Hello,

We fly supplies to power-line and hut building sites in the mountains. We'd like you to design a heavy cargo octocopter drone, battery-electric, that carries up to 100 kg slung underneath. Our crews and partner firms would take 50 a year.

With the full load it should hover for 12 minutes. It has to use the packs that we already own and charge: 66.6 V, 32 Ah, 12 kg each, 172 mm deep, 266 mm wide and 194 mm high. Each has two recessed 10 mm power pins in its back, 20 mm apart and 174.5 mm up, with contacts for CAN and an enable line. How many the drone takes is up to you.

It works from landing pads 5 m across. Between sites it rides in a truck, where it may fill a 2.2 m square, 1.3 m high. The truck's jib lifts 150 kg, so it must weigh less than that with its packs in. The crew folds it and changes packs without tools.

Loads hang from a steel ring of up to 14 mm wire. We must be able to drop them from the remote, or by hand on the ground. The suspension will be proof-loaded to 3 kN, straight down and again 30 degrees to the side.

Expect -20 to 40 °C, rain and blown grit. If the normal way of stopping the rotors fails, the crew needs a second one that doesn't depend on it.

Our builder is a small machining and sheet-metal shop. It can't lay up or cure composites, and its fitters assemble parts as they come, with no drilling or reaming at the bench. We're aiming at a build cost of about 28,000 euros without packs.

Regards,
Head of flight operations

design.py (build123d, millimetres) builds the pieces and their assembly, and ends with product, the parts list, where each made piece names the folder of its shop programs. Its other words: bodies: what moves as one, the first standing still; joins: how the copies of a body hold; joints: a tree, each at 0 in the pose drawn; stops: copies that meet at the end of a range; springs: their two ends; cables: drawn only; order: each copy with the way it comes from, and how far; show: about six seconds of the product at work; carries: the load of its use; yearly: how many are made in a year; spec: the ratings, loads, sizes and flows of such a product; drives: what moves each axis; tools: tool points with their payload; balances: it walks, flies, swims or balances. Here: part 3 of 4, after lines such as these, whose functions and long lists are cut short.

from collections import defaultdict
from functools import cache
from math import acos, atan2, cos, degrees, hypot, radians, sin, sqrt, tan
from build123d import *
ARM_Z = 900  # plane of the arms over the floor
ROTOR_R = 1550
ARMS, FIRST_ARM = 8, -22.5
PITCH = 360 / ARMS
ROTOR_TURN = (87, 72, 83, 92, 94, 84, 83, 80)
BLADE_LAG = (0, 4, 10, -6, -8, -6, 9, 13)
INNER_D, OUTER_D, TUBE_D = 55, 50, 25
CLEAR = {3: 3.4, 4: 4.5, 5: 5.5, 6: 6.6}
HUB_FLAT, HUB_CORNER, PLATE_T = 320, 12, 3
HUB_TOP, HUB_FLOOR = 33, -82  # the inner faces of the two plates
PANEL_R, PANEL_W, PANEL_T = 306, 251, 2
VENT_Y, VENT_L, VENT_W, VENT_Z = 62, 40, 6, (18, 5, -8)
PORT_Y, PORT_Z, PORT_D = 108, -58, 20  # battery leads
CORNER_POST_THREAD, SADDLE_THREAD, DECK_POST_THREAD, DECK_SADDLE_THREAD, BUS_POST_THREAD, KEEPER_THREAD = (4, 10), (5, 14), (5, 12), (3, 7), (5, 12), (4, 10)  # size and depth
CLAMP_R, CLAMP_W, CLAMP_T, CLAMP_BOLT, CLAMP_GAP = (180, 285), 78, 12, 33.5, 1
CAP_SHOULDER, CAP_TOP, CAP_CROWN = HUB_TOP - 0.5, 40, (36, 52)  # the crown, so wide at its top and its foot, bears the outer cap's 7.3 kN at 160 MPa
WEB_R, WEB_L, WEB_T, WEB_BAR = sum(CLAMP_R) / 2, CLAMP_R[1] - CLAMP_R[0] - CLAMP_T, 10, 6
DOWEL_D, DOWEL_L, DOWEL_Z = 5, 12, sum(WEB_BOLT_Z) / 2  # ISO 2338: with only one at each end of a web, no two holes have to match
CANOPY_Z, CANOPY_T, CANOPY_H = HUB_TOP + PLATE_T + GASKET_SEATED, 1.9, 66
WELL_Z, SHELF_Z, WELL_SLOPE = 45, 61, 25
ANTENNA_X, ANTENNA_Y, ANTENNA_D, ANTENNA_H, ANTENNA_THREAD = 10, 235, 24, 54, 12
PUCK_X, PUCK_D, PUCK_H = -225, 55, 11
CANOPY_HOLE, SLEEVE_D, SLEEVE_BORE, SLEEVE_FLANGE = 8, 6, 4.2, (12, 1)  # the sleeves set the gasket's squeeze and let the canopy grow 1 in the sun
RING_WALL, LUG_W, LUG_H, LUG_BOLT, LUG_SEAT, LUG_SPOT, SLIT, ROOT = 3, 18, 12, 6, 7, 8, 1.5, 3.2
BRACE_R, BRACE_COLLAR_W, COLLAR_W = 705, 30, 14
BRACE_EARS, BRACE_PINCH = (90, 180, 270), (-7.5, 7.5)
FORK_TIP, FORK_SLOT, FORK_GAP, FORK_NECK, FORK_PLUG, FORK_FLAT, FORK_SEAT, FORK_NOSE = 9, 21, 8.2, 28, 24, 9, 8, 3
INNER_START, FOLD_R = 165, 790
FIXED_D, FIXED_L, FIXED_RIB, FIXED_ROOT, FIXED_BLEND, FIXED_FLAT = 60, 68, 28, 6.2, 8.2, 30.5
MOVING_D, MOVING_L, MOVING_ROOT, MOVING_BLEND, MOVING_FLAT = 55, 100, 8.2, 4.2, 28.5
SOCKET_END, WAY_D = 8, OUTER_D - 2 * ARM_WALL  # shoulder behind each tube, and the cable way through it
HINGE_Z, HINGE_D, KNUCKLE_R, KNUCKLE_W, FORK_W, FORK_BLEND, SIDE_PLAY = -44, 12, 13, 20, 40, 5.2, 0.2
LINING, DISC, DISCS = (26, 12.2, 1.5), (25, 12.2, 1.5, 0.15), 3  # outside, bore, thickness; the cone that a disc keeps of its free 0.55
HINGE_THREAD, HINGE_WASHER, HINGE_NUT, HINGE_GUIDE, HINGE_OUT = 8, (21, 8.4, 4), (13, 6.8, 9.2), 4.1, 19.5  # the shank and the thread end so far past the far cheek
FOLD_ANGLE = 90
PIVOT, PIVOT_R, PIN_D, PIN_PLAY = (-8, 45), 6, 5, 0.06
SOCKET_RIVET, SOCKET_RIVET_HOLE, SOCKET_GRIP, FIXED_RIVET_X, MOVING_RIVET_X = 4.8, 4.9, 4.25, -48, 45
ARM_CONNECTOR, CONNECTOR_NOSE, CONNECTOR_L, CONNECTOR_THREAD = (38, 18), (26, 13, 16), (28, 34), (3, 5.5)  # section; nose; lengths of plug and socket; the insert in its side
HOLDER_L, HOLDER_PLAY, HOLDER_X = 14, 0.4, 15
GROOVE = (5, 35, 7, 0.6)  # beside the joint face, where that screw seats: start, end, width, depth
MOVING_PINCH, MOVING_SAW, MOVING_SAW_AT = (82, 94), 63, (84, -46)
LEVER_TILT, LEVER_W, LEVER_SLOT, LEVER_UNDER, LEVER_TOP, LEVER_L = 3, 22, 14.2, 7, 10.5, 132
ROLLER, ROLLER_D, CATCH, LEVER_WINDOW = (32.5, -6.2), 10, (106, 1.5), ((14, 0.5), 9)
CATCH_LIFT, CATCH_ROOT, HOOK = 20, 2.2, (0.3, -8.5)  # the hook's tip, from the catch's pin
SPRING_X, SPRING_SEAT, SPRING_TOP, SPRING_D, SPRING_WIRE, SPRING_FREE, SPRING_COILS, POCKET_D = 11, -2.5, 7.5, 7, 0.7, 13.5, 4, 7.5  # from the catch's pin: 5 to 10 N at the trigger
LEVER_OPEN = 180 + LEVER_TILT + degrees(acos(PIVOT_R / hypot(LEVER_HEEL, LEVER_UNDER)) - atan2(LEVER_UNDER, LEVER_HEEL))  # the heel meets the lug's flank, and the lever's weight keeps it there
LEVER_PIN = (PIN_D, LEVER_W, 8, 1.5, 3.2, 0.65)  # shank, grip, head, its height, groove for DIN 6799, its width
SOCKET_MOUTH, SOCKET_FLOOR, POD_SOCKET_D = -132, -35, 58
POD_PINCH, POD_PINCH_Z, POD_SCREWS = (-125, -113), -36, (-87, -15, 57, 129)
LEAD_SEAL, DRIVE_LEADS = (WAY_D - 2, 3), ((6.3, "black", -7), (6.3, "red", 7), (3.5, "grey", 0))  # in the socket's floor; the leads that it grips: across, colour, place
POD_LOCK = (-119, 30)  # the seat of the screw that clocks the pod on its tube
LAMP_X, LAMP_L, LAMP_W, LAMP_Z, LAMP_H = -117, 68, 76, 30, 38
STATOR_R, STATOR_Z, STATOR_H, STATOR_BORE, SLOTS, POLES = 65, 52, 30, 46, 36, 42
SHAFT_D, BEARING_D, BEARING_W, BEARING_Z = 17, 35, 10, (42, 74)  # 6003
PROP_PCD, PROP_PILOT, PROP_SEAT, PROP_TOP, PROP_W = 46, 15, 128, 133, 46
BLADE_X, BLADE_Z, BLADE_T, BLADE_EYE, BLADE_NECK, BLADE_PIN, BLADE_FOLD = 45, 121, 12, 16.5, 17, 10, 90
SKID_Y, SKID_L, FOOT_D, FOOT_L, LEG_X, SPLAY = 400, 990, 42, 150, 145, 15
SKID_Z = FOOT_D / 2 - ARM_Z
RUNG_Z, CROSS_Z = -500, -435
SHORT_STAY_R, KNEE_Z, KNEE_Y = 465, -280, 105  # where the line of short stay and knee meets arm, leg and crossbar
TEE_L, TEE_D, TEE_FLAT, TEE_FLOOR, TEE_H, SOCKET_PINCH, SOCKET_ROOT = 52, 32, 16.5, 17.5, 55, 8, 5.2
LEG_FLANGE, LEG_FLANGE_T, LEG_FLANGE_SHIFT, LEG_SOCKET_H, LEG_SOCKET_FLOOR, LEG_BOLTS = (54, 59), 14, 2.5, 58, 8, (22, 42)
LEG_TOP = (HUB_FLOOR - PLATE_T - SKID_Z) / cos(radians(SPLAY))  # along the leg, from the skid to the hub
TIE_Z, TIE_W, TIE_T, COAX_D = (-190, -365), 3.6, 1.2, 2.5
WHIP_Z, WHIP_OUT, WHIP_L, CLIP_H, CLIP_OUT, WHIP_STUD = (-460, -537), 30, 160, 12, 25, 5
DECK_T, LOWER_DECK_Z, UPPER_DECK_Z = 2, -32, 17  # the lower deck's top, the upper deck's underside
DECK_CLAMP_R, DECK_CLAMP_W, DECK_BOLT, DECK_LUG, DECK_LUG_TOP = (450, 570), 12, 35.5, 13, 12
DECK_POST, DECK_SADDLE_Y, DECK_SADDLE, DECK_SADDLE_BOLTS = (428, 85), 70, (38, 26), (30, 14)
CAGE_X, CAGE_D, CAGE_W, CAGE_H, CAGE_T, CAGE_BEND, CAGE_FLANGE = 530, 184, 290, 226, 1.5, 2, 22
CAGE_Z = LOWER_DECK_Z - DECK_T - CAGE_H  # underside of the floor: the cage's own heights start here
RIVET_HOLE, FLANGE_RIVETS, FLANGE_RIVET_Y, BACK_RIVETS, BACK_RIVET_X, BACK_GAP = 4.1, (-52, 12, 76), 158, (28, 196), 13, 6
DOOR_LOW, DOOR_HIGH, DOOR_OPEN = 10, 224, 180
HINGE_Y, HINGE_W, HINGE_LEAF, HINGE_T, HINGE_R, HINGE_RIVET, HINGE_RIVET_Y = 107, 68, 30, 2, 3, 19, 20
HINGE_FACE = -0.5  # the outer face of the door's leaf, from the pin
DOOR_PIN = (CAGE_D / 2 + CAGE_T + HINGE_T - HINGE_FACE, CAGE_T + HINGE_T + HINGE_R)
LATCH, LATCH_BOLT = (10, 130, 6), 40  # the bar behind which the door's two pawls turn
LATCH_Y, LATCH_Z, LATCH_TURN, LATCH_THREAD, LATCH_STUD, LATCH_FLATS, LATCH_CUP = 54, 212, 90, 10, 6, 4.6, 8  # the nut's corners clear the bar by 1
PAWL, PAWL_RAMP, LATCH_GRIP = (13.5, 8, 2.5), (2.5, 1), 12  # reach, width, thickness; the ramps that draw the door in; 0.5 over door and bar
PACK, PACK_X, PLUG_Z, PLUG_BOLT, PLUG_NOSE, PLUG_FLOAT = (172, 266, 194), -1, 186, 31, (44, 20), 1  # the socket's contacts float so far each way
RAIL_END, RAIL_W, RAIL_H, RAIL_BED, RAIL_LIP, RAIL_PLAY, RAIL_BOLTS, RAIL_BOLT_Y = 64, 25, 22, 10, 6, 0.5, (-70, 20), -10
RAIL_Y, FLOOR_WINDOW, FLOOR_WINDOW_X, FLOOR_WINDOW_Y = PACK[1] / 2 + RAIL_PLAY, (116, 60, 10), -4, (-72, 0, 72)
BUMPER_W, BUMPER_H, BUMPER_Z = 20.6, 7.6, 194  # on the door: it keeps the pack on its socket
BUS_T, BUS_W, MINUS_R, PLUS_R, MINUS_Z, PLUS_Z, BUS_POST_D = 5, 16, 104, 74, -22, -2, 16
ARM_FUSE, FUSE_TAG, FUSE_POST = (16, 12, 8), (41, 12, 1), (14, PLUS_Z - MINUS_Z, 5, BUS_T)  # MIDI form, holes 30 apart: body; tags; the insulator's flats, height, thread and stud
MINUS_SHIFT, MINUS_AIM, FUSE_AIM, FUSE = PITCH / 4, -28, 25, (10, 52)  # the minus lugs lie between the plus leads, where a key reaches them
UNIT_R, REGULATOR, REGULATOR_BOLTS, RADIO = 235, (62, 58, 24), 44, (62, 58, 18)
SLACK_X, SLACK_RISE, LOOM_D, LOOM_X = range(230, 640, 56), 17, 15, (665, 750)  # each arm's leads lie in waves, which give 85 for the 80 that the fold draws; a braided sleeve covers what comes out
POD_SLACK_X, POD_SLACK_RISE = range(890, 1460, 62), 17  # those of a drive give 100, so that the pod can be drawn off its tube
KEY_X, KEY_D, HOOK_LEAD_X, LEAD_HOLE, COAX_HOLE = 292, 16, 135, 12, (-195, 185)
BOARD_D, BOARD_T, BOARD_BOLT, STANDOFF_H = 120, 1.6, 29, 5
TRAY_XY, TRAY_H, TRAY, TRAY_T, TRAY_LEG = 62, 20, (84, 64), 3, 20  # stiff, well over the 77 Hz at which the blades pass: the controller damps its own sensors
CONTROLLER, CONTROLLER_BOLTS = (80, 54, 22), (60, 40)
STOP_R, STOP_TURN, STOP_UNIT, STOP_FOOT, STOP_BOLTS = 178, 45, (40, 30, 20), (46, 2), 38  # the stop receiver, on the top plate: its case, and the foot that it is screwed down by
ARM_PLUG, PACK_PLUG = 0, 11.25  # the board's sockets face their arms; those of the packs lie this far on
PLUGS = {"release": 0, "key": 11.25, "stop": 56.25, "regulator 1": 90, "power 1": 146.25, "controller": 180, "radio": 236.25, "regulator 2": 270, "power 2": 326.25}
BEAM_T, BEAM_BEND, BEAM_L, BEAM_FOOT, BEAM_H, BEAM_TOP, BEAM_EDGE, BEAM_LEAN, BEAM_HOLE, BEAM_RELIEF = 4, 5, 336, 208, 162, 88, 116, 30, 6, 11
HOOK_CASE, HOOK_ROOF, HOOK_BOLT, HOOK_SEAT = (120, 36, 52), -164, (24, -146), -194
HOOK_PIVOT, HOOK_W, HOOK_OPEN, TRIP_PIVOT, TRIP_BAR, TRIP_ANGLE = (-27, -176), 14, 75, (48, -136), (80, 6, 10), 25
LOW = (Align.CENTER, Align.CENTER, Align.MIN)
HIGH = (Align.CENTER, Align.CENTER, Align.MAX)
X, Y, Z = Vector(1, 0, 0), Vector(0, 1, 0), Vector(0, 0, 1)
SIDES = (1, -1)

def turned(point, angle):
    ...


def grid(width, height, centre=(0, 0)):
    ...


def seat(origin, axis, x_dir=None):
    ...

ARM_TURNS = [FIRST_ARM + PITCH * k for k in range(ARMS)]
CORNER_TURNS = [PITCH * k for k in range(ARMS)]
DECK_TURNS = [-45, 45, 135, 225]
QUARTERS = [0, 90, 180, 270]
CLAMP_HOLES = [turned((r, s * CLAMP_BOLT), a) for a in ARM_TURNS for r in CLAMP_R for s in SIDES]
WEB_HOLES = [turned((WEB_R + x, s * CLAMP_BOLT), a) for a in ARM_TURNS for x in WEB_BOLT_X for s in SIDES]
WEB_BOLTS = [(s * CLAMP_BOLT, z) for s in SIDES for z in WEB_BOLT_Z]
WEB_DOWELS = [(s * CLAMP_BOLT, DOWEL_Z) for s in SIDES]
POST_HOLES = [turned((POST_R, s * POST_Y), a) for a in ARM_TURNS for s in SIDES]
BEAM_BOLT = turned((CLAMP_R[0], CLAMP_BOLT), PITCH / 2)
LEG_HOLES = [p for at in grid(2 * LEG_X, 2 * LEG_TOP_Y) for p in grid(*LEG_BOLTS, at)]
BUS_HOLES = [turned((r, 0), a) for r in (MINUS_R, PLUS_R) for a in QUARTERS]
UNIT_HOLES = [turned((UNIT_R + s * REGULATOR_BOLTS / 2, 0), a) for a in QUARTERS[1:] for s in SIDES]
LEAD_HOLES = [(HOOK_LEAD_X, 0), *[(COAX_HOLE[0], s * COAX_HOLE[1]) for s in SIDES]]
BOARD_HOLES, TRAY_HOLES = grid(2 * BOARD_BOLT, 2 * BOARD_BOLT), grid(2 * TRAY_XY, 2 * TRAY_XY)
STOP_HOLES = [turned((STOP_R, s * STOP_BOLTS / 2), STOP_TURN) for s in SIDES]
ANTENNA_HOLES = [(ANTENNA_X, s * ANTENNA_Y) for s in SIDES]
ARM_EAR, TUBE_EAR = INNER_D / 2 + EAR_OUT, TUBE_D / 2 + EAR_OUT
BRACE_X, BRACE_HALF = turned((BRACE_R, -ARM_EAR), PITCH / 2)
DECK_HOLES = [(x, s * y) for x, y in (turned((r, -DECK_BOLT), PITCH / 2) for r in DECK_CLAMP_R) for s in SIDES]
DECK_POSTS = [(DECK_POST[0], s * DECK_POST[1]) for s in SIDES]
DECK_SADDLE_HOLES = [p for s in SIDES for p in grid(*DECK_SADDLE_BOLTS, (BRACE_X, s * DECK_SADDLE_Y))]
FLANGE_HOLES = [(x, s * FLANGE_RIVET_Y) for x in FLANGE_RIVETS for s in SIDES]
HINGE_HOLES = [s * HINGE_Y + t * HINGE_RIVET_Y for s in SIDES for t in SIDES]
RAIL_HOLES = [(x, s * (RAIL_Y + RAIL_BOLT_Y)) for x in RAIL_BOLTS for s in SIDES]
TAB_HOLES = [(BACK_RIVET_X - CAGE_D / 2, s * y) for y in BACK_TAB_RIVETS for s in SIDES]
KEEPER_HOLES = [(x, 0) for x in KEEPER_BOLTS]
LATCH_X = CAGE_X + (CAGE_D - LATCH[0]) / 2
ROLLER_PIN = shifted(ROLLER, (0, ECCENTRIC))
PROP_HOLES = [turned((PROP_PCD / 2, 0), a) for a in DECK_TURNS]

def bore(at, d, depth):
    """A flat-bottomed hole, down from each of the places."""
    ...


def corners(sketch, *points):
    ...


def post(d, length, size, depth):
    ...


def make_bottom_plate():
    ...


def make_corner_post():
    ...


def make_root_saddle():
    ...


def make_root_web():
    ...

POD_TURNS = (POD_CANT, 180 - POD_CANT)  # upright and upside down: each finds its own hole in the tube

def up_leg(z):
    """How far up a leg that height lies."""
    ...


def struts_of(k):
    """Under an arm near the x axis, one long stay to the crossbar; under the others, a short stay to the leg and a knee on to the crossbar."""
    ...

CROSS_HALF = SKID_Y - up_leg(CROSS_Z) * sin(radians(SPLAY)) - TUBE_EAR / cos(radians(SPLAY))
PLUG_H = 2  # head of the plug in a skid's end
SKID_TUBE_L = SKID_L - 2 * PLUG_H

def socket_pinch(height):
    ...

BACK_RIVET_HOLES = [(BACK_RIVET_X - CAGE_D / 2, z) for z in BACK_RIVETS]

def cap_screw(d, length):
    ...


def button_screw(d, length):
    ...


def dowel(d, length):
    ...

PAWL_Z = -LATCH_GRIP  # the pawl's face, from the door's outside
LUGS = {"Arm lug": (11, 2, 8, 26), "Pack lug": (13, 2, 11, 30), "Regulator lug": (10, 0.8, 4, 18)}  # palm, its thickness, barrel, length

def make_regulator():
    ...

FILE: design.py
def make_hinge_floor_leaf():
    """The door hinge's fixed leaf, with the pin on y; the other leaf meets its end when the door hangs plumb."""
    with BuildPart() as part:
        with Locations((-HINGE_LEAF, 0, -HINGE_R)):
            Box(HINGE_LEAF - HINGE_FACE, HINGE_W, HINGE_T, align=(Align.MIN, Align.CENTER, Align.MAX))
        with BuildSketch(Plane.XZ):
            Circle(HINGE_R)
            with Locations((-HINGE_FACE, 0)):
                Rectangle(HINGE_R, HINGE_R + 1, align=(Align.MAX, Align.MAX))
        extrude(amount=HINGE_W / 2, both=True)
        Box(3 * HINGE_R, HINGE_W / 2, 2 * HINGE_R, mode=Mode.SUBTRACT)
        Cylinder(HINGE_R / 2, HINGE_W, rotation=(90, 0, 0))
        bore([(-HINGE_RIVET, s * HINGE_RIVET_Y, 0) for s in SIDES], RIVET_HOLE, 2 * HINGE_R)
    return part.part


def make_hinge_door_leaf():
    with BuildPart() as part:
        with Locations((HINGE_FACE, 0, HINGE_R + 0.5)):
            Box(HINGE_T, HINGE_W, HINGE_LEAF - HINGE_R, align=(Align.MAX, Align.CENTER, Align.MIN))
        with BuildSketch(Plane.XZ):
            Circle(HINGE_R - 0.1)
            with Locations((HINGE_FACE, 1)):
                Rectangle(HINGE_T, HINGE_R, align=(Align.MAX, Align.MIN))
            Circle(HINGE_R / 2 + 0.04, mode=Mode.SUBTRACT)
        extrude(amount=HINGE_W / 4 - 0.1, both=True)
        bore([seat((HINGE_FACE, s * HINGE_RIVET_Y, HINGE_RIVET), X) for s in SIDES], RIVET_HOLE, HINGE_T)
    return part.part


COAX_OUT = (TUBE_D + COAX_D) / 2 + 0.1  # from a leg's axis, where a tie holds it


def make_cable_tie():
    """Drawn round a leg on z, and round the coaxial lead at +x."""
    with BuildPart() as part:
        with BuildSketch():
            for grow, mode in ((TIE_T, Mode.ADD), (0, Mode.SUBTRACT)):
                Circle(TUBE_D / 2 + grow, mode=mode)
                with Locations((COAX_OUT - 1, 0)):
                    SlotCenterToCenter(2, COAX_D + 0.2 + 2 * grow, mode=mode)
        extrude(amount=TIE_W / 2, both=True)
        with Locations((0, TUBE_D / 2 + TIE_T / 2, 0)):
            Box(6.4, 4.6, 6.2, align=(Align.CENTER, Align.MIN, Align.CENTER))
    return part.part


HOOK_HEEL, HOOK_TIP = 10, -12  # from the pivot: the faces in the case that the hook meets when open and when shut


def make_hook_case():
    """The bought cargo hook. Its latch, trip solenoid and switch lie in the case; the hook turns between the cheeks, and its tip is latched in the nose."""
    x, z = HOOK_PIVOT
    with BuildPart() as part:
        with Locations((0, 0, HOOK_ROOF)):
            Box(*HOOK_CASE, align=LOW)
        chamfer(part.edges().filter_by(Axis.Y), 4)
        with BuildSketch(Plane.XZ):
            Polygon((x - 26, HOOK_ROOF), (x - 10, z - 12), (x + 8, z - 12), (x + 12, z - 6), (x + 12, HOOK_ROOF), align=None)
            Polygon((x + 46, HOOK_ROOF), (x + 46, z - 24), (x + 66, z - 24), (x + 76, HOOK_ROOF), align=None)
        extrude(amount=HOOK_W / 2 + 5, both=True)
        with Locations((x - 7, 0, z + HOOK_HEEL), (x + 66, 0, z + HOOK_TIP)):
            Box(44, HOOK_W + 2 * SIDE_PLAY, 40, align=HIGH, mode=Mode.SUBTRACT)
        bore([seat((x, HOOK_CASE[1], z), Y)], 10.1, 2 * HOOK_CASE[1])
        bore([seat((s * HOOK_BOLT[0], HOOK_CASE[1], HOOK_BOLT[1]), Y) for s in SIDES], CLEAR[6], 2 * HOOK_CASE[1])
        half, out = TRIP_BAR[2] / 2, HOOK_CASE[0] / 2 - TRIP_PIVOT[0]
        with Locations((HOOK_CASE[0] / 2, 0, TRIP_PIVOT[1] + half)):
            Box(2 * (out + half + 1), TRIP_BAR[1] + 2 * SIDE_PLAY, half + half / cos(radians(TRIP_ANGLE)) + out * tan(radians(TRIP_ANGLE)), align=HIGH, mode=Mode.SUBTRACT)
        bore([seat((TRIP_PIVOT[0], HOOK_CASE[1], TRIP_PIVOT[1]), Y)], 5.1, 2 * HOOK_CASE[1])
    return part.part


def make_cargo_hook():
    """About its pivot. The ring lies ahead of it, so the load throws the hook open when the latch is tripped."""
    seat_z = HOOK_SEAT - HOOK_PIVOT[1]
    with BuildPart() as part:
        with BuildSketch(Plane.XZ) as side:
            Polygon((-8, 3), turned((-20, HOOK_HEEL), HOOK_OPEN), (-2, seat_z - 14), (50, seat_z - 14), (62, seat_z - 4), (62, HOOK_TIP), (52, HOOK_TIP), (44, seat_z), (12, seat_z), (8, 3), align=None)
            fillet(corners(side, (12, seat_z), (44, seat_z), (-2, seat_z - 14), (50, seat_z - 14)), 7)
            Circle(HOOK_HEEL - 1)
        extrude(amount=HOOK_W / 2, both=True)
        Cylinder(5, HOOK_W + 10, rotation=(90, 0, 0))
    return part.part


def make_hook_lever():
    """On the latch's shaft: the solenoid turns it, or a hand when the power is off."""
    length, width, height = TRIP_BAR
    with BuildPart() as part:
        with BuildSketch(Plane.XZ):
            SlotCenterPoint((length / 2, 0), (length, 0), height)
            with Locations((length, 0)):
                Circle(height)
                Circle(height / 2, mode=Mode.SUBTRACT)
        extrude(amount=width / 2, both=True)
        Cylinder(2.5, HOOK_CASE[1] - 2, rotation=(90, 0, 0))
    return part.part


# ---------------------------------------------------------------- where each copy goes, and in what order
PLACES, BODIES = defaultdict(list), defaultdict(list, frame=[])
GROUPS, JOINS, JOINTS, STOPS, SPRINGS, DRIVES, CABLES = [], [], [], [], [], [], []
HUB = Pos(0, 0, ARM_Z)
FLIP = Rot(180, 0, 0)
OUTSIDE, UNDERSIDE = HUB_TOP + PLATE_T, HUB_FLOOR - PLATE_T


def point(frame, at=(0, 0, 0)):
    return [round(v, 4) for v in (frame * Pos(Vector(at))).position]


def heading(frame, way):
    return [round(v, 6) for v in (frame * Pos(Vector(way).normalized())).position - frame.position]


class Stage:
    """A run of assembly steps, given in a frame of its own; with a name, it is built aside as a group."""

    def __init__(self, frame, name=None, body="frame", steps=None):
        self.frame, self.name, self.body, self.steps = frame, name, body, [] if steps is None else steps

    def within(self, frame, body=None):
        return Stage(self.frame * frame, self.name, body or self.body, self.steps)

    def copy(self, piece, at=Location(), body=None):
        PLACES[piece].append(self.frame * at)
        BODIES[body or self.body].append(name := f"{piece}-{len(PLACES[piece])}")
        return name

    def step(self, names, way=Z, travel=150):
        self.steps.append({"put": list(names), "from": heading(self.frame, way), "travel": travel} if self.steps else {"put": list(names)})

    def put(self, piece, *places, way=Z, travel=150, body=None):
        names = [self.copy(piece, at, body) for at in places or [Location()]]
        self.step(names, way, travel)
        return names if len(names) > 1 else names[0]

    def drive(self, piece, *places, travel=60, body=None):
        """Screws, rivets and pins come along their own axis."""
        return self.put(piece, *places, way=heading(places[0], Z), travel=travel, body=body)

    def mount(self, group, way, travel):
        GROUPS.append({"group": group.name, "steps": group.steps})
        self.step(["@" + group.name], way, travel)


def join(a, b, how):
    JOINS.append([a, b, how])


def hinge(name, on, frame, axis, ends, between, **words):
    JOINTS.append({"name": name, "type": "hinge", "on": on, "moves": name, "at": point(frame), "axis": heading(frame, axis), "range": ends, **words})
    STOPS.extend({"joint": name, "at": end, "between": pair} for end, pair in zip(ends, between))


def on_top(points, z):
    return [Pos(x, y, z) for x, y in points]


def from_below(points, z):
    return [Pos(x, y, z) * FLIP for x, y in points]


def pinch_screws(stage, at, d, along=(0,)):
    stage.drive("Pinch screw, thread lock", *[at * seat((x, LUG_SEAT, d / 2 + LUG_BOLT), Y) for x in along], travel=30)


def pin_with_clip(stage, pin, clip, sizes, at, body=None, clip_way=-X):
    """A pin on y through the place, and its E-clip behind."""
    grip, groove_w = sizes[1], sizes[5]
    stage.drive(pin, at * seat((0, grip / 2, 0), Y), body=body)
    return stage.put(clip, at * seat((0, -grip / 2 - SIDE_PLAY - groove_w, 0), Y, -clip_way), way=heading(at, clip_way), travel=15, body=body)

def link(frame, name, piece, start, end, bolts):
    """A tube with a fork bonded into each end, from one bolt to the other; gives the group and the two forks' places."""
    group, along = Stage(frame, name), (end - start).normalized()
    forks = [seat(start, bolts[0], along), seat(end, bolts[1], -along)]
    rod = group.put(piece, forks[0] * Pos(FORK_NECK, 0, 0))
    return group, rod, forks


def bond_forks(stage, rod, forks):
    for at in forks:
        join(stage.put("Fork end", at, way=heading(at, -X)), rod, "glue")


def collar_place(middle, bolt, axis):
    return seat(middle, middle - bolt, axis)


def fork_bolt(stage, fork):
    stage.drive("Fork bolt, thread lock", fork * Pos(0, 0, FORK_FLAT), travel=30)


LINE = Stage(HUB)


def fit_root_frame(k):
    """Stacked along the arm: saddle, dowels, webs, dowels, saddle."""
    root = Stage(HUB * Rot(0, 0, ARM_TURNS[k]), f"root frame {k + 1}")
    dowels = lambda s: root.drive("Web dowel", *[seat((WEB_R + (s * WEB_L - DOWEL_L) / 2, y, z), X) for y, z in WEB_DOWELS])
    inner, inner_pins = root.put("Root saddle", Pos(CLAMP_R[0], 0, 0)), dowels(-1)
    webs = root.put("Root web", *[Pos(WEB_R, y, 0) for y, _ in WEB_DOWELS], way=X)
    outer_pins, outer = dowels(1), root.put("Root saddle", Pos(CLAMP_R[1], 0, 0), way=X)
    for saddle, pins, r, s in zip((inner, outer), (inner_pins, outer_pins), CLAMP_R, (-1, 1)):
        root.drive("Web screw, thread lock", *[seat((r + s * CLAMP_T / 2, y, z), s * X) for y, z in WEB_BOLTS])
        for pin, web in zip(pins, webs):
            join(pin, saddle, "press"), join(pin, web, "press")
    LINE.mount(root, Z, 150)
    return [inner, outer]


def fit_hub_floor():
    plate = LINE.put("Bottom plate", Pos(0, 0, UNDERSIDE))
    saddles = [fit_root_frame(k) for k in range(ARMS)]
    beam_bolts = grid(2 * BEAM_BOLT[0], 2 * BEAM_BOLT[1])
    LINE.drive("Plate screw, thread lock", *from_below([p for p in CLAMP_HOLES if min(hypot(p[0] - x, p[1] - y) for x, y in beam_bolts) > 1], UNDERSIDE))
    LINE.put("Corner post", *on_top(POST_HOLES, HUB_FLOOR))
    LINE.put("Short bus post", *on_top(BUS_HOLES[:4], HUB_FLOOR))
    LINE.put("Long bus post", *on_top(BUS_HOLES[4:], HUB_FLOOR))
    LINE.drive("Plate screw, thread lock", *from_below(BUS_HOLES, UNDERSIDE))
    LINE.put("Regulator", *[Rot(0, 0, a) * Pos(UNIT_R, 0, HUB_FLOOR) for a in QUARTERS[1::2]])
    LINE.put("Radio link", Pos(-UNIT_R, 0, HUB_FLOOR))
    LINE.drive("Panel screw, thread lock", *from_below(POST_HOLES + UNIT_HOLES, UNDERSIDE))
    LINE.drive("Arming key switch", Pos(KEY_X, 0, UNDERSIDE) * FLIP)
    LINE.put("Key switch nut", Pos(KEY_X, 0, HUB_FLOOR))
    for grommet_copy in LINE.put("Lead grommet", *on_top(LEAD_HOLES, HUB_FLOOR)):
        join(grommet_copy, plate, "snap")
    return saddles, beam_bolts


def fit_release(beam_bolts):
    release = Stage(HUB * Pos(0, 0, UNDERSIDE), "cargo release")
    pivot, trip = (Pos(x, 0, z) for x, z in (HOOK_PIVOT, TRIP_PIVOT))
    case, hook, lever = release.copy("Hook case"), release.copy("Cargo hook", pivot, "cargo release"), release.copy("Hook lever", trip, "hook trip")
    release.step([case, hook, lever])
    for s, turn in zip(SIDES, (0, 180)):
        release.put("Load beam", Rot(0, 0, turn), way=s * Y)
    for piece, s in (("Hook bolt", 1), ("Hook nut", -1)):
        release.drive(piece, *[seat((t * HOOK_BOLT[0], s * (HOOK_CASE[1] / 2 + BEAM_T), HOOK_BOLT[1]), s * Y) for t in SIDES], travel=80)
    LINE.mount(release, -Z, 100)
    LINE.drive("Beam screw, thread lock", *from_below(beam_bolts, UNDERSIDE - BEAM_T))
    hinge("hook trip", "frame", release.frame * trip, Y, [0, TRIP_ANGLE], [[lever, case]] * 2)
    hinge("cargo release", "frame", release.frame * pivot, Y, [0, HOOK_OPEN], [[hook, case]] * 2, after={"hook trip": TRIP_ANGLE}, holds_by=[hook, case])
    DRIVES.append({"joint": "hook trip", "by": [case, lever], "rated": 0.4, "peak": 0.4, "speed": 250})


def leg_frame(turn, side):
    return Rot(0, 0, turn) * Pos(side * LEG_X, SKID_Y, SKID_Z) * Rot(SPLAY, 0, 0)


def fit_leg_sockets():
    sockets = LINE.put("Leg socket", *[leg_frame(turn, s) * Pos(0, 0, LEG_TOP) * FLIP for turn in (0, 180) for s in SIDES], way=-Z)
    LINE.drive("Plate screw, thread lock", *on_top(LEG_HOLES, HUB_FLOOR))
    return sockets


def deck_side(k):
    """The side of arm k on which its deck lies."""
    return 1 if k % 2 else -1


def fit_inner_arm(k, saddles):
    frame = Rot(0, 0, ARM_TURNS[k])
    here, side = LINE.within(frame), deck_side(k)
    panel = Stage(here.frame * seat((PANEL_R, 0, 0), side * X, side * Y), f"panel {k + 1}")
    sheet = panel.put("Side panel", Pos(0, 0, -PANEL_T / 2))
    join(panel.put("Port grommet", Pos(PORT_Y, PORT_Z, PANEL_T / 2)), sheet, "snap")
    for pad in panel.drive("Vent filter", *[seat((s * VENT_Y, VENT_Z[1], -side * PANEL_T / 2), -side * Z, X) for s in SIDES]):
        join(pad, sheet, "glue")
    here.mount(panel, Z, 150)
    arm = Stage(here.frame, f"inner arm {k + 1}")
    rod = arm.put("Inner arm tube", Pos(INNER_START, 0, 0))
    fixed = arm.put("Fixed socket", Pos(FOLD_R, 0, 0), way=X)
    join(fixed, rod, "glue")
    arm.drive("Socket rivet", seat((FOLD_R + FIXED_RIVET_X, FIXED_D / 2, 0), Y))
    join(arm.put("Brace collar", Pos(BRACE_R, 0, 0), way=-X, travel=600), rod, "clamp")
    pinch_screws(arm, Pos(BRACE_R, 0, 0), INNER_D, BRACE_PINCH)
    for clamp in arm.put("Deck clamp", *[Pos(r, 0, 0) * Rot(0, 0, 90 - 90 * side) for r in DECK_CLAMP_R], way=-X, travel=450):
        join(clamp, rod, "clamp")
    if short := struts_of(k).get("Short stay tube"):
        at = frame.inverse() * collar_place(*short[0])
        join(arm.put("Arm collar", at, way=-X, travel=300), rod, "clamp")
        pinch_screws(arm, at, INNER_D)
    here.mount(arm, X, 250)
    for piece in [here.put(cap, Pos(r, 0, 0)) for cap, r in zip(("Lock cap", "Root cap"), CLAMP_R)] + saddles:
        join(piece, rod, "clamp")
    here.drive("Clamp screw, thread lock", *on_top([(r, s * CLAMP_BOLT) for r in CLAMP_R for s in SIDES], CAP_SHOULDER))
    here.drive("Lock screw, thread lock", Pos(CLAMP_R[0], 0, CAP_TOP))
    return fixed


def lug_place(pole, turn, rise=0):
    """A lug that serves the arm or the cage at that angle, with x along its barrel."""
    if pole == "plus":
        return Rot(0, 0, turn) * Pos(PLUS_R, 0, PLUS_Z + BUS_T + rise)
    return Rot(0, 0, turn + MINUS_SHIFT) * Pos(MINUS_R, 0, MINUS_Z + BUS_T + rise) * Rot(0, 0, MINUS_AIM)


FUSED_LUG = Pos(MINUS_R, 0, PLUS_Z + BUS_T + FUSE_TAG[2])  # an arm's plus lug, on the far tag of its fuse


def fit_busbars():
    around = lambda at, turns: [Rot(0, 0, a) * at for a in turns]
    for pole, r, z, terminal, aim in (("minus", MINUS_R, MINUS_Z, "Regulator lug", 0), ("plus", PLUS_R, PLUS_Z, "Regulator fuse", FUSE_AIM)):
        LINE.put(f"{pole.title()} busbar", Pos(0, 0, z))
        on_posts = lambda turns, rise=0: around(Pos(r, 0, z + BUS_T + rise) * Rot(0, 0, aim), turns)
        for lug, turns in zip(LUGS, (ARM_TURNS if pole == "minus" else [], DECK_TURNS)):
            if turns:
                LINE.put(lug, *[lug_place(pole, a) for a in turns])
                LINE.drive("Lug screw, thread lock", *[lug_place(pole, a, LUGS[lug][1]) for a in turns])
        LINE.put(terminal, *on_posts(QUARTERS[1::2]))
        LINE.drive("Beam screw, thread lock", *on_posts(QUARTERS[1::2], LUGS["Regulator lug"][1]), *on_posts(QUARTERS[::2]))
    LINE.put("Fuse post", *around(Pos(MINUS_R, 0, MINUS_Z + BUS_T), ARM_TURNS))
    LINE.put("Arm fuse", *around(Pos((PLUS_R + MINUS_R) / 2, 0, PLUS_Z + BUS_T), ARM_TURNS))
    LINE.put("Arm lug", *around(FUSED_LUG, ARM_TURNS))
    LINE.drive("Lug screw, thread lock", *[lug_place("plus", a, FUSE_TAG[2]) for a in ARM_TURNS], *around(FUSED_LUG * Pos(0, 0, LUGS["Arm lug"][1]), ARM_TURNS))


def fit_top_plate():
    LINE.put("Top plate", Pos(0, 0, HUB_TOP))
    LINE.drive("Plate screw, thread lock", *on_top(WEB_HOLES, OUTSIDE))


def fit_brace(turn):
    here = LINE.within(Rot(0, 0, turn))
    brace, rod, forks = link(here.frame, f"brace {turn:g}", "Brace tube", Vector(BRACE_X, -BRACE_HALF), Vector(BRACE_X, BRACE_HALF), (Z, Z))
    if turn % 90:
        for saddle in brace.put("Deck saddle", *[Pos(BRACE_X, s * DECK_SADDLE_Y, 0) for s in SIDES], way=Y, travel=320):
            join(saddle, rod, "glue")
    bond_forks(brace, rod, forks)
    here.mount(brace, X, 200)
    here.drive("Fork bolt, thread lock", *[at * Pos(0, 0, FORK_FLAT) for at in forks])


CAGE = Pos(CAGE_X, 0, CAGE_Z)


def fit_cage(n, turn):
    here = LINE.within(Rot(0, 0, turn))
    cage = Stage(here.frame * CAGE, f"cage {n}")
    deck = cage.within(CAGE.inverse())
    cage.put("Cage tray")
    cage.put("Cage back", way=-X)
    for s in SIDES:
        cage.drive("Back rivet", *[seat((x, s * CAGE_W / 2, z), s * Y) for x, z in BACK_RIVET_HOLES])
    cage.drive("Back rivet", *from_below(TAB_HOLES, 0))
    cage.put("Pack socket", Pos(-CAGE_D / 2, 0, PLUG_Z), way=-X)
    cage.drive("Panel screw, thread lock", *[seat((CAGE_T - CAGE_D / 2, s * PLUG_BOLT, PLUG_Z), X) for s in SIDES], travel=200)
    rails = [cage.put(rail, Pos(0, s * RAIL_Y, CAGE_T), way=X, travel=200) for rail, s in zip(("Pack rail", "Mirrored pack rail"), SIDES)]
    cage.drive("Panel screw, thread lock", *from_below(RAIL_HOLES, 0))
    deck.put("Lower deck", Pos(0, 0, LOWER_DECK_Z - DECK_T))
    cage.drive("Cage rivet", *on_top(FLANGE_HOLES + TAB_HOLES, CAGE_H + DECK_T))
    cage.put("Pack keeper", Pos(0, 0, CAGE_H), way=X, travel=200)
    cage.drive("Panel screw, thread lock", *on_top(KEEPER_HOLES, CAGE_H + DECK_T))
    deck.put("Deck post", *on_top(DECK_POSTS, LOWER_DECK_Z))
    deck.drive("Plate screw, thread lock", *from_below(DECK_POSTS, LOWER_DECK_Z - DECK_T), travel=250)
    here.mount(cage, -Z, 300)
    here.drive("Deck screw, thread lock", *from_below(DECK_HOLES, LOWER_DECK_Z - DECK_T), travel=250)
    return rails


def fit_upper_deck(turn):
    here = LINE.within(Rot(0, 0, turn))
    here.put("Upper deck", Pos(0, 0, UPPER_DECK_Z))
    here.drive("Small screw, thread lock", *on_top(DECK_SADDLE_HOLES, UPPER_DECK_Z + DECK_T))
    here.drive("Thumb screw", *on_top(DECK_POSTS, UPPER_DECK_Z + DECK_T))


def fit_latch(door, name, side):
    here = door.within(seat((CAGE_D / 2 + CAGE_T, side * LATCH_Y, LATCH_Z), X, Z))
    cup, stud = here.copy("Latch cup"), here.copy("Latch stud", body=name)
    here.step([cup, stud], Z, 40)
    here.drive("Latch nut", Pos(0, 0, -CAGE_T) * FLIP * Rot(0, 0, 90))
    here.put("Latch pawl", Pos(0, 0, PAWL_Z), way=-Z, travel=20, body=name)
    here.drive("Small screw, thread lock", Pos(0, 0, PAWL_Z - PAWL[2]) * FLIP, body=name)
    hinge(name, door.body, here.frame, Z, [0, LATCH_TURN], [[stud, cup]] * 2, holds_by=[stud, cup])
    return name


def fit_pack(n, turn, rails):
    here, body = LINE.within(Rot(0, 0, turn) * CAGE), f"door {n}"
    pack = here.put("Battery pack", Pos(PACK_X, 0, CAGE_T + RAIL_BED), way=X, travel=400)
    for rail in rails:
        join(pack, rail, "rests")
    door, pin = Stage(here.frame, f"cage door {n}", body), Pos(DOOR_PIN[0], 0, DOOR_PIN[1])
    sheet = door.put("Cage door", seat((CAGE_D / 2, 0, 0), X, Y))
    join(door.drive("Pack bumper", seat((CAGE_D / 2, 0, BUMPER_Z), -X, Y)), sheet, "glue")
    latches = [fit_latch(door, f"door latch {n}{letter}", s) for letter, s in zip("ab", SIDES)]
    block = door.put("Door block", Pos(LATCH_X - CAGE_X, 0, CAGE_H), body="frame")  # locked in the latches, which set its place under the deck
    for s in SIDES:
        leaves = [door.copy("Hinge door leaf", pin * Pos(0, s * HINGE_Y, 0)), door.copy("Hinge floor leaf", pin * Pos(0, s * HINGE_Y, 0), "frame")]
        door.step(leaves, X)
    door.drive("Cage rivet", *[pin * seat((HINGE_FACE, y, HINGE_RIVET), X) for y in HINGE_HOLES])
    here.mount(door, X, 200)
    here.drive("Cage rivet", *from_below([(DOOR_PIN[0] - HINGE_RIVET, y) for y in HINGE_HOLES], 0))
    here.drive("Panel screw, thread lock", *on_top([(LATCH_X - CAGE_X, s * LATCH_BOLT) for s in SIDES], CAGE_H + DECK_T), travel=15)
    hinge(body, "frame", here.frame * pin, Y, [0, DOOR_OPEN], [[sheet, block], leaves], after=dict.fromkeys(latches, LATCH_TURN), holds_by="hand")


def fit_stays():
    """Each stay goes onto an ear and takes the collar of its other end, and each knee takes a collar at both ends; crossbars and legs are slid through these collars afterwards."""
    loose = []

    def hang(end, fork, way):
        at = collar_place(*end)
        loose.append((LINE.put("Tube collar", at, way=way, travel=25), at))
        fork_bolt(LINE, fork)

    def fit_strut(k, piece, ends):
        (_, start, first), (_, end, second) = ends
        line = (end - start).normalized()
        bolts = [axis.cross(line).normalized() for axis in (first, second)]
        bolts = [b * (1 if b.X * start.X > 0 else -1) for b in bolts]  # heads outward, where a key reaches them
        group, rod, forks = link(HUB, f"{piece[:-5].lower()} {k + 1}", piece, start, end, bolts)
        bond_forks(group, rod, forks)
        LINE.mount(group, line, 30)
        hang(ends[0], forks[0], -line) if piece == "Knee tube" else fork_bolt(LINE, forks[0])
        hang(ends[1], forks[1], line)

    for k in range(ARMS):
        for piece, ends in struts_of(k).items():
            fit_strut(k, piece, ends)
    for side in SIDES:
        forks = [seat((side * LEG_X, s * CROSS_HALF, CROSS_Z), side * X, -s * Y) for s in SIDES]
        rod = LINE.put("Crossbar tube", forks[0] * Pos(FORK_NECK, 0, 0), way=Y, travel=600)
        bond_forks(LINE, rod, forks)
        pinch_on(rod, loose, HUB * forks[0])
        for s, fork in zip(SIDES, forks):
            up, bolt = Vector(0, -s * sin(radians(SPLAY)), cos(radians(SPLAY))), fork.position
            hang((bolt + X.cross(up) * (-s * TUBE_EAR), bolt, up), fork, s * Y)
    return loose


def pinch_on(rod, collars, axis):
    """Tightens those of the collars that lie on the x axis of that frame."""
    for name, at in collars:
        if hypot(*point(axis.inverse() * HUB * at)[1:]) < 0.1:
            join(name, rod, "clamp")
            pinch_screws(LINE, at, TUBE_D)


def whip_places(turn):
    """The clip and the whip on the forward leg of that side: the left one lies along its leg, the right one hangs plumb."""
    clip = leg_frame(0, -1) * Pos(0, 0, up_leg(WHIP_Z[1])) * Rot(0, 0, -90) if turn == 0 else leg_frame(180, 1) * Pos(0, 0, up_leg(WHIP_Z[0]))
    return clip, clip * Pos(WHIP_OUT, 0, 0) * Rot(0 if turn == 0 else -SPLAY, 0, 0)


def fit_skid_frame(turn, sockets, collars):
    gear, legs = Stage(HUB, f"skid frame {turn}"), [leg_frame(turn, s) for s in SIDES]
    skid_at, up = Rot(0, 0, turn) * Pos(0, SKID_Y, SKID_Z), heading(legs[0], Z)
    skid = gear.put("Skid tube", skid_at * Pos(-SKID_TUBE_L / 2, 0, 0))
    tubes = []
    for s, leg in zip(SIDES, legs):
        out = heading(skid_at, s * X)
        tee = gear.put("Tube tee", leg, way=out, travel=420)
        end = skid_at * Rot(0, 0, 90 - 90 * s) * Pos(SKID_TUBE_L / 2, 0, 0)
        join(gear.put("Foot sleeve", end * Pos(PLUG_H - FOOT_L, 0, 0), way=out, travel=180), skid, "glue")
        join(gear.put("Skid plug", end * Rot(0, 90, 0), way=out), skid, "glue")
        tubes.append(gear.put("Leg tube", leg * seat((0, 0, TEE_FLOOR), X, Z), way=up))
        gear.drive("Pinch screw, thread lock", leg * socket_pinch(TEE_H) * Pos(0, 0, LUG_SEAT), travel=30)
        join(tee, skid, "glue"), join(tee, tubes[-1], "clamp")
    rung = Stage(HUB, f"rung {turn}")
    rod = rung.put("Rung tube", legs[1] * Pos(TEE_FLOOR, 0, up_leg(RUNG_Z)))
    for s, leg, tube_copy in zip(SIDES, legs, tubes):
        at = leg * seat((0, 0, up_leg(RUNG_Z)), -s * X, -Z)
        tee = rung.put("Tube tee", at, way=heading(leg, s * X))
        rung.drive("Pinch screw, thread lock", at * socket_pinch(TEE_H) * Pos(0, 0, LUG_SEAT), travel=30)
        join(tee, rod, "clamp"), join(tee, tube_copy, "glue")
    clip_at, whip_at = whip_places(turn)
    if turn:
        gear.mount(rung, up, 500)
    clip = gear.put("Whip clip", clip_at, way=up, travel=500)
    if not turn:
        gear.mount(rung, up, 500)
    join(clip, tubes[0 if turn else 1], "glue")
    join(gear.put("Whip antenna", whip_at, way=heading(clip_at, X), travel=40), clip, "glue")
    LINE.mount(gear, -Vector(up), 850)
    for leg, socket, tube_copy in zip(legs, sockets, tubes):
        LINE.drive("Pinch screw, thread lock", leg * Pos(0, 0, LEG_TOP) * FLIP * socket_pinch(LEG_SOCKET_H) * Pos(0, 0, LUG_SEAT), travel=30)
        join(socket, tube_copy, "clamp")
        pinch_on(tube_copy, collars, HUB * leg * Rot(0, 90, 0))
    for z in TIE_Z:
        tie = LINE.copy("Cable tie", legs[0 if turn else 1] * Pos(0, 0, up_leg(z)) * Rot(0, 0, 180 - turn))
        LINE.steps.append({"put": [tie], "in_place": "tied"})
        join(tie, tubes[0 if turn else 1], "tie")


def pod_frame(k):
    """Odd arms carry their pods upside down."""
    return Pos(ROTOR_R, 0, 0) * Rot(POD_TURNS[k % 2], 0, 0)


def rotor_frame(k):
    return pod_frame(k) * Rot(0, 0, -ROTOR_TURN[k] if k % 2 else ROTOR_TURN[k])


def to_stow(k):
    """The turn that sets rotor k square to its arm."""
    return (ROTOR_TURN[k] - 90) if k % 2 else (90 - ROTOR_TURN[k])


def fit_outer_arm(k, fixed):
    n, here = k + 1, LINE.within(Rot(0, 0, ARM_TURNS[k]))
    fold, lever_body, catch_body, rotor_body = f"arm fold {n}", f"lock lever {n}", f"lever catch {n}", f"rotor {n}"
    arm, pin = Stage(here.frame, f"outer arm {n}", fold), Pos(FOLD_R, 0, HINGE_Z)
    moving = arm.put("Moving socket", Pos(FOLD_R, 0, 0))
    join(arm.drive("Plain bush", pin * seat((0, KNUCKLE_W / 2, 0), Y)), moving, "press")
    join(arm.drive("Brake lining", pin * seat((0, -KNUCKLE_W / 2, 0), -Y)), moving, "glue")
    rod = arm.put("Outer arm tube", Pos(FOLD_R + SOCKET_END, 0, 0), way=X)
    join(moving, rod, "glue")
    arm.drive("Socket rivet", seat((FOLD_R + MOVING_RIVET_X, MOVING_D / 2, 0), Y))
    arm.drive("Pinch screw, thread lock", *[seat((FOLD_R + x, LUG_SEAT, -OUTER_D / 2 - LUG_BOLT), Y) for x in MOVING_PINCH])
    pod, bell = arm.within(pod_frame(k)), arm.within(rotor_frame(k), rotor_body)
    core, lamp = Pos(0, 0, STATOR_Z), Pos(LAMP_X, 0, LAMP_Z)
    still = [pod.copy("Motor mount"), pod.copy("Motor stator", core), *[pod.copy("Bearing outer ring", Pos(0, 0, z)) for z in BEARING_Z], pod.copy("Speed controller"),
             pod.copy("Motor winding", core), pod.copy("Pod cover"), pod.copy("Lamp lens", lamp * Pos(-LAMP_L / 2, 0, 3))]
    turning = [bell.copy("Rotor bell"), bell.copy("Shaft retainer", Pos(0, 0, BEARING_Z[0] - 5)), *[bell.copy("Bearing inner ring", Pos(0, 0, z)) for z in BEARING_Z], bell.copy("Rotor magnets", core)]
    for members in (still, turning):
        for name, how in zip(members[1:], ("press", "press", "press", "glue")):
            join(name, members[0], how)
    join(still[-1], still[-2], "glue")
    join(seal := arm.copy("Lead seal", Pos(ROTOR_R + SOCKET_FLOOR, 0, 0)), still[0], "press")
    arm.step([*still, seal, *turning], X)
    pod.drive("Pod screw, thread lock", seat((*POD_LOCK, 0), Y))
    pod.drive("Beam screw, thread lock", *[seat((x, 8, POD_PINCH_Z), Y) for x in POD_PINCH])
    join(still[0], rod, "clamp")
    mouth = seat((FOLD_R + SOCKET_END, 0, 0), X, Y)
    arm.put("Arm socket", mouth, way=-X, travel=60)  # drawn through the tube ahead of the pod, and pushed back to its place
    arm.put("Connector holder", mouth, way=-X, travel=40)
    arm.drive("Holder screw, thread lock", seat((FOLD_R + HOLDER_X, MOVING_D / 2 - GROOVE[3], 0), Y))
    arm.put("Arm plug", mouth, way=-X, travel=50)  # on the inner arm's leads, and pushed in with the arm folded
    here.mount(arm, X, 100)
    here.drive("Hinge pin", pin * seat((0, FORK_W / 2, 0), Y), travel=80)
    stack = [("Disc spring", i * DISC[2]) for i in range(DISCS)] + [(piece, DISCS * DISC[2] + DISC[3] + out) for piece, out in (("Hinge washer", 0), ("Hinge nut", HINGE_WASHER[2]))]
    for piece, out in stack:
        here.drive(piece, pin * seat((0, -FORK_W / 2 - out, 0), -Y), travel=30)

    pivot = Pos(FOLD_R + PIVOT[0], 0, PIVOT[1]) * Rot(0, LEVER_TILT, 0)
    lock, roller_at, catch_at = Stage(here.frame, f"lock {n}", lever_body), pivot * Pos(ROLLER[0], 0, ROLLER[1]), pivot * Pos(CATCH[0], 0, CATCH[1])
    lever, down = lock.put("Lock lever", pivot), heading(pivot, -Z)
    roller = lock.put("Lock roller", roller_at * seat((0, (SIDE_PLAY - LEVER_SLOT) / 2, 0), Y), way=down, travel=40)
    spring = lock.put("Catch spring", catch_at * Pos(SPRING_X, 0, SPRING_SEAT), way=down, travel=40)
    catch = lock.put("Lever catch", catch_at, way=down, travel=40, body=catch_body)
    for piece, s in (("Roller pin", 1), ("Roller nut", -1)):
        lock.drive(piece, pivot * seat((ROLLER_PIN[0], s * LEVER_W / 2, ROLLER_PIN[1]), s * Y, -Z))
    pin_with_clip(lock, "Lever pin", "Lever clip", LEVER_PIN, catch_at, clip_way=Z)
    here.mount(lock, Z, 60)
    here.steps[-1] = {"put": here.steps[-1]["put"], "path": [[8 * v for v in heading(here.frame, X)], [0, 0, 60]]}
    pin_with_clip(here, "Lever pin", "Lever clip", LEVER_PIN, pivot, lever_body, Z)

    stowed = {catch_body: CATCH_LIFT, lever_body: LEVER_OPEN, rotor_body: to_stow(k), f"blade {n}a": BLADE_FOLD, f"blade {n}b": -BLADE_FOLD - BLADE_LAG[k]}
    hinge(fold, "frame", here.frame * pin, Y, [0, FOLD_ANGLE], [[moving, fixed]] * 2, after=stowed, holds_by=[roller, moving])
    hinge(lever_body, "frame", here.frame * pivot, -Y, [0, LEVER_OPEN], [[roller, moving], [lever, fixed]], after={catch_body: CATCH_LIFT}, holds_by=[catch, moving])
    hinge(catch_body, lever_body, here.frame * catch_at, -Y, [0, CATCH_LIFT], [[catch, lever]] * 2)
    SPRINGS.append({"copy": spring, "from": [catch_body, point(here.frame * catch_at, (SPRING_X, 0, SPRING_SEAT))], "to": [lever_body, point(here.frame * catch_at, (SPRING_X, 0, SPRING_TOP))]})
    JOINTS.append({"name": rotor_body, "type": "hinge", "on": fold, "moves": rotor_body, "at": point(pod.frame, (0, 0, STATOR_Z)), "axis": heading(pod.frame, Z)})
    DRIVES.append({"joint": rotor_body, "by": [still[1], turning[0]], "rated": 18, "peak": 37, "speed": 2300 * 6})


def fit_propeller(k):
    n = k + 1
    here = LINE.within(Rot(0, 0, ARM_TURNS[k]) * rotor_frame(k), f"rotor {n}")
    parts = [here.copy("Propeller hub")]
    for letter, turn, lag in zip("ab", (0, 180), (0, BLADE_LAG[k])):
        pivot = Rot(0, 0, turn) * Pos(BLADE_X, 0, BLADE_Z)
        upright = pivot * (FLIP if k % 2 else Location()) * Rot(0, 0, lag)
        blade = here.copy("Lower propeller blade" if k % 2 else "Upper propeller blade", upright, f"blade {n}{letter}")
        washers = [here.copy("Blade washer", pivot * Pos(0, 0, z)) for z in (BLADE_T / 2, -BLADE_T / 2 - 1)]
        parts += [blade, *washers, here.copy("Blade bolt", pivot * Pos(0, 0, PROP_TOP - BLADE_Z))]
        hinge(f"blade {n}{letter}", f"rotor {n}", here.frame * upright, Z, [-BLADE_FOLD - lag, BLADE_FOLD - lag], [[blade, parts[0]]] * 2, holds_by=[washers[0], blade])
    here.step(parts, Z, 60)
    here.drive("Propeller screw, thread lock", *on_top(PROP_HOLES, PROP_SEAT + 1))


BOARD_Z, TRAY_Z = OUTSIDE + STANDOFF_H, OUTSIDE + TRAY_H


def fit_avionics():
    LINE.put("Board standoff", *on_top(BOARD_HOLES, OUTSIDE))
    LINE.put("Distribution board", Pos(0, 0, BOARD_Z))
    LINE.drive("Board screw, thread lock", *on_top(BOARD_HOLES, BOARD_Z + BOARD_T))
    LINE.put("Tray standoff", *on_top(TRAY_HOLES, OUTSIDE))
    tray = Stage(HUB * Pos(0, 0, TRAY_Z), "avionics")
    tray.put("Avionics tray")
    tray.put("Flight controller", Pos(0, 0, TRAY_T))
    tray.drive("Small screw, thread lock", *from_below(grid(*CONTROLLER_BOLTS), 0))
    LINE.mount(tray, Z, 100)
    LINE.drive("Small screw, thread lock", *on_top(TRAY_HOLES, TRAY_Z + TRAY_T))
    LINE.put("Stop receiver", Rot(0, 0, STOP_TURN) * Pos(STOP_R, 0, OUTSIDE))
    LINE.drive("Receiver screw, nylon patch", *on_top(STOP_HOLES, OUTSIDE + STOP_FOOT[1]))
    join(LINE.put("Canopy gasket", Pos(0, 0, OUTSIDE)), "Top plate-1", "glue")
    canopy = Stage(HUB * Pos(0, 0, CANOPY_Z), "canopy")
    shell = canopy.put("Canopy")
    canopy.put("RTK antenna", *on_top(ANTENNA_HOLES, WELL_Z))
    canopy.drive("Antenna nut", *from_below(ANTENNA_HOLES, WELL_Z - CANOPY_T))
    join(canopy.put("Compass puck", Pos(PUCK_X, 0, WELL_Z)), shell, "glue")
    LINE.mount(canopy, Z, 150)
    LINE.put("Canopy sleeve", *on_top(POST_HOLES, CANOPY_Z + CANOPY_T))
    LINE.drive("Canopy screw, thread lock", *on_top(POST_HOLES, CANOPY_Z + CANOPY_T + SLEEVE_FLANGE[1]))


def lead(d, colour, frame, *points):
    """A cable through (place, direction) or (place, direction, body), given in that frame."""
    CABLES.append({"d": d, "finish": f"{colour} rubber", "through": [[p[2] if len(p) > 2 else "frame", point(frame, p[0]), heading(frame, p[1])] for p in points]})


def to_board(turn):
    """The last stretch of a lead: over the edge of the hatch into the board's socket at that angle."""
    out, z = Vector(*turned((1, 0), turn)), BOARD_Z + BOARD_T + 2.2
    return [(out * 130 + Z * 30, Z * 0.9 - out), (out * 96 + Z * z, -out), (out * (BOARD_D / 2 - 1) + Z * z, -out)]

def lay_cables():
    def lug_end(lug, at, way=1):
        return point(at, (LUGS[lug][3], 0, LUGS[lug][2] / 2)), heading(at, way * X)

    plug, socket = FOLD_R + SOCKET_END - CONNECTOR_L[0], FOLD_R + SOCKET_END + CONNECTOR_L[1]
    for k, turn in enumerate(ARM_TURNS):
        frame, arm = HUB * Rot(0, 0, turn), f"arm fold {k + 1}"
        waves = lambda y: [((x, y, SLACK_RISE * (-1) ** n), X) for n, x in enumerate(SLACK_X, 1)]
        run = lambda s, z: [*waves(7 * s), ((LOOM_X[0], 3.3 * s, z), X), ((LOOM_X[1], 3.3 * s, z), X, arm), ((plug, 7 * s, 0), X, arm)]
        lead(6.3, "black", frame, lug_end("Arm lug", lug_place("minus", 0)), ((INNER_START + 15, -3, -14), X), *run(-1, -1.5))
        lead(6.3, "red", frame, lug_end("Arm lug", FUSED_LUG), ((INNER_START + 15, 4, 0), X), *run(1, -1.5))
        lead(3.5, "grey", frame, *[(p, -d) for p, d in to_board(ARM_PLUG)[::-1]], ((INNER_START + 2, 0, 15), X), *run(0, 4))
        lead(LOOM_D, "black", frame, ((LOOM_X[0], 0, 0), X), ((LOOM_X[1], 0, 0), X, arm))
        for d, colour, y in DRIVE_LEADS:
            slack = [((x, y, POD_SLACK_RISE * (-1) ** n), X, arm) for n, x in enumerate(POD_SLACK_X)]
            lead(d, colour, frame, ((socket, y, 0), X, arm), *slack, *[((ROTOR_R + x, y, 0), X, arm) for x in (SOCKET_FLOOR, 5)])
    for turn in DECK_TURNS:
        frame, back = HUB * Rot(0, 0, turn), CAGE_X - CAGE_D / 2 - 30

        def port(s, dz):
            (x, y), inward = turned((PANEL_R, -s * PORT_Y), s * PITCH / 2), -Vector(*turned((1, 0), s * PITCH / 2))
            return [(Vector(x, y, PORT_Z + dz) + inward * step, inward) for step in (-8, 8)]

        lead(10, "black", frame, ((back, 24, CAGE_Z + PLUG_Z), -X), *port(1, 0), ((200, 0, -22), (-1, 0, 0.3)), lug_end("Pack lug", lug_place("minus", 0), -1))
        lead(10, "red", frame, ((back, -24, CAGE_Z + PLUG_Z - 2), -X), *port(-1, -2), ((215, -4, -14), (-1, 0, 0.5)), ((140, 0, 8.5), -X), lug_end("Pack lug", lug_place("plus", 0), -1))
        lead(3.5, "grey", frame, ((back, -24, CAGE_Z + PLUG_Z + 8), -X), *port(-1, 5), ((200, -15, 8), (-1, 0, 0.35)), *to_board(PACK_PLUG - PITCH / 2))
    for turn in QUARTERS[1::2]:
        frame, inlet = HUB * Rot(0, 0, turn), UNIT_R - REGULATOR[0] / 2
        fuse = lug_place("plus", 0) * Rot(0, 0, FUSE_AIM)
        lead(3, "black", frame, lug_end("Regulator lug", Pos(MINUS_R, 0, MINUS_Z + BUS_T)), ((inlet, -8, HUB_FLOOR + 12), X))
        lead(3, "red", frame, (point(fuse, (FUSE[1], 0, FUSE[0] / 2)), heading(fuse, X)), ((155, 14, -25), (0.6, -0.3, -1)), ((inlet, 8, HUB_FLOOR + 12), X))
        lead(4, "grey", frame, ((UNIT_R, 0, HUB_FLOOR + REGULATOR[2]), Z), ((170, 0, 8), (-1, 0, 0.3)), *to_board(0))
    lead(4, "grey", HUB, ((KEY_X, 0, UNDERSIDE + 28), Z), ((230, 6, -10), (-1, 0.1, 0.2)), ((165, 18, 8), (-1, 0.2, 0.5)), *to_board(PLUGS["key"]))
    lead(4, "black", HUB, ((TRIP_PIVOT[0], 0, UNDERSIDE + HOOK_ROOF + HOOK_CASE[2]), Z), ((HOOK_LEAD_X, 0, UNDERSIDE - 15), Z), ((HOOK_LEAD_X, 0, HUB_FLOOR + 20), Z),
         ((HOOK_LEAD_X + 5, 0, 0), Z), *to_board(PLUGS["release"]))
    lead(3, "grey", HUB, ((-UNIT_R, 0, HUB_FLOOR + RADIO[2]), Z), ((-175, 0, -42), X), ((-130, -54, -40), (0.4, -0.9, 0)), ((-84, -122, -10), (0.4, -0.3, 1)), *to_board(PLUGS["radio"]))
    face, port_z = -CONTROLLER[0] / 2, TRAY_Z + TRAY_T + 16
    lead(3, "grey", HUB, ((15 - UNIT_R, 10, HUB_FLOOR + RADIO[2]), Z), ((-135, 10, 10), (0.4, 0, 1)), ((-105, 10, 58), (0.8, 0, 1)), ((face, 10, port_z - 4), X))
    socket_of = lambda name: (to_board(PLUGS[name])[-1][0], -to_board(PLUGS[name])[-1][1])
    lead(4, "grey", HUB, socket_of("controller"), ((-80, 0, 59), Z), ((-60, 0, port_z), X), ((face, 0, port_z), X))
    outlet = Vector(*turned((STOP_R - STOP_UNIT[0] / 2, 0), STOP_TURN), OUTSIDE + STOP_UNIT[2] / 2)
    lead(4, "grey", HUB, (outlet, (*turned((-1, 0), STOP_TURN), 0)), *to_board(PLUGS["stop"])[1:])
    for s, name in zip(SIDES, ("power 1", "power 2")):
        lead(3, "red", HUB, socket_of(name), ((*turned((80, 0), PLUGS[name] + 6), 59), Z), ((-s * 58, s * 22, port_z), (s, -0.4 * s, 0)), ((s * face, s * 19, port_z), s * X))
    for s in SIDES:
        lead(3, "black", HUB, ((ANTENNA_X, s * ANTENNA_Y, CANOPY_Z + WELL_Z - 10), -Z), ((ANTENNA_X, s * (ANTENNA_Y - 18), 52), -s * Y), ((ANTENNA_X, s * 110, 58), -s * Y),
             ((ANTENNA_X, s * CONTROLLER[1] / 2, port_z - 6), -s * Y))
        turn = 0 if s > 0 else 180
        leg, whip, hole = leg_frame(turn, -s), whip_places(turn)[1], Vector(COAX_HOLE[0], s * COAX_HOLE[1], HUB_FLOOR)
        beside = lambda z, out=24: (Vector(point(leg, (-s * out, 0, up_leg(z)))), heading(leg, -Z))
        root = Rot(0, 0, 180 - s * PITCH / 2)
        through_webs = [(point(root, (WEB_R, s * y, -60)), heading(root, -s * Y)) for y in (45, -45)]
        lead(COAX_D, "black", HUB, ((-UNIT_R, s * RADIO[1] / 2, HUB_FLOOR + 10), s * Y), *through_webs, (hole + Z * 5, -Z), (hole - Z * 10, -Z), beside(TIE_Z[0], COAX_OUT),
             beside(KNEE_Z + 35), beside(KNEE_Z - 35), beside(TIE_Z[1], COAX_OUT), beside(WHIP_Z[0] + 50), *([beside(RUNG_Z + 12)] if s > 0 else []), (point(whip, (0, 0, 12)), heading(whip, -Z)))
    frame = HUB * Rot(0, 0, ARM_TURNS[5])  # the puck's lead runs over the rim, and in at a vent through a knife cut in its foam
    inside = lambda p: point(Rot(0, 0, -ARM_TURNS[5]), p)
    lead(3, "black", frame, ((235, -88, CANOPY_Z + WELL_Z + 4), X), ((270, -94, CANOPY_Z + WELL_Z + 4), X), ((296, -102, 68), (1, -0.2, -1)), ((320, -104, 46), (1, 0, -0.8)), ((331, -92, 28), (0, 1, -1)),
         ((316, -72, VENT_Z[0]), -X), ((290, -72, VENT_Z[0]), -X), (inside((-190, 0, 16)), inside(X)), (inside((-125, -10, 36)), inside((1, 0, 0.8))), (inside((face, -10, port_z - 4)), inside(X)))


def lay_out():
    saddles, beam_bolts = fit_hub_floor()
    fit_release(beam_bolts)
    sockets = fit_leg_sockets()
    fixed = [fit_inner_arm(k, saddles[k]) for k in range(ARMS)]
    fit_busbars()
    fit_top_plate()
    for turn in CORNER_TURNS:
        fit_brace(turn)
    cages = [fit_cage(n, turn) for n, turn in enumerate(DECK_TURNS, 1)]
    collars = fit_stays()
    fit_skid_frame(0, sockets[:2], collars)
    fit_skid_frame(180, sockets[2:], collars)
    for k in range(ARMS):
        fit_outer_arm(k, fixed[k])
    fit_avionics()
    for k in range(ARMS):
        fit_propeller(k)
    for n, (turn, rails) in enumerate(zip(DECK_TURNS, cages), 1):
        fit_pack(n, turn, rails)
        fit_upper_deck(turn)
    lay_cables()


lay_out()


def copies(piece, shape):
    return [at * shape for at in PLACES[piece]]


SCREWS = {"Plate screw, thread lock": ("ISO4762", 5, 12), "Beam screw, thread lock": ("ISO4762", 5, 16), "Lug screw, thread lock": ("ISO4762", 5, 8),
          "Clamp screw, thread lock": ("ISO4762", 5, 45), "Deck screw, thread lock": ("ISO4762", 5, 45), "Pinch screw, thread lock": ("ISO4762", 4, 16),
          "Fork bolt, thread lock": ("ISO4762", 6, 20), "Hook bolt": ("ISO4762", 6, 55), "Propeller screw, thread lock": ("ISO4762", 6, 40),
          "Panel screw, thread lock": ("ISO7380", 4, 10), "Web screw, thread lock": ("ISO4762", 5, 20), "Lock screw, thread lock": ("ISO4762", 5, 16), "Canopy screw, thread lock": ("ISO7380", 4, 14),
          "Small screw, thread lock": ("ISO7380", 3, 8), "Board screw, thread lock": ("ISO7380", 3, 5), "Pod screw, thread lock": ("ISO4762", 5, 8),
          "Holder screw, thread lock": ("ISO7380", 3, 12), "Receiver screw, nylon patch": ("ISO7380", 3, 6)}  # liquid thread lock would crack the receiver's ABS case


def screws(piece):
    standard, d, length = SCREWS[piece]
    return copies(piece, (cap_screw if standard == "ISO4762" else button_screw)(d, length))


if __name__ == "__main__":
    assembly = Compound(children=[
        *copies("Bottom plate", make_bottom_plate()),  # Bottom plate
        *copies("Root saddle", make_root_saddle()),  # Root saddle
        *copies("Root web", make_root_web()),  # Root web
        *copies("Web dowel", dowel(DOWEL_D, DOWEL_L)),  # Web dowel
        *screws("Web screw, thread lock"),  # Web screw, thread lock
        *screws("Plate screw, thread lock"),  # Plate screw, thread lock
        *copies("Corner post", make_corner_post()),  # Corner post
        *copies("Short bus post", post(BUS_POST_D, MINUS_Z - HUB_FLOOR, *BUS_POST_THREAD)),  # Short bus post
        *copies("Long bus post", post(BUS_POST_D, PLUS_Z - HUB_FLOOR, *BUS_POST_THREAD)),  # Long bus post
        *copies("Regulator", make_regulator()),  # Regulator
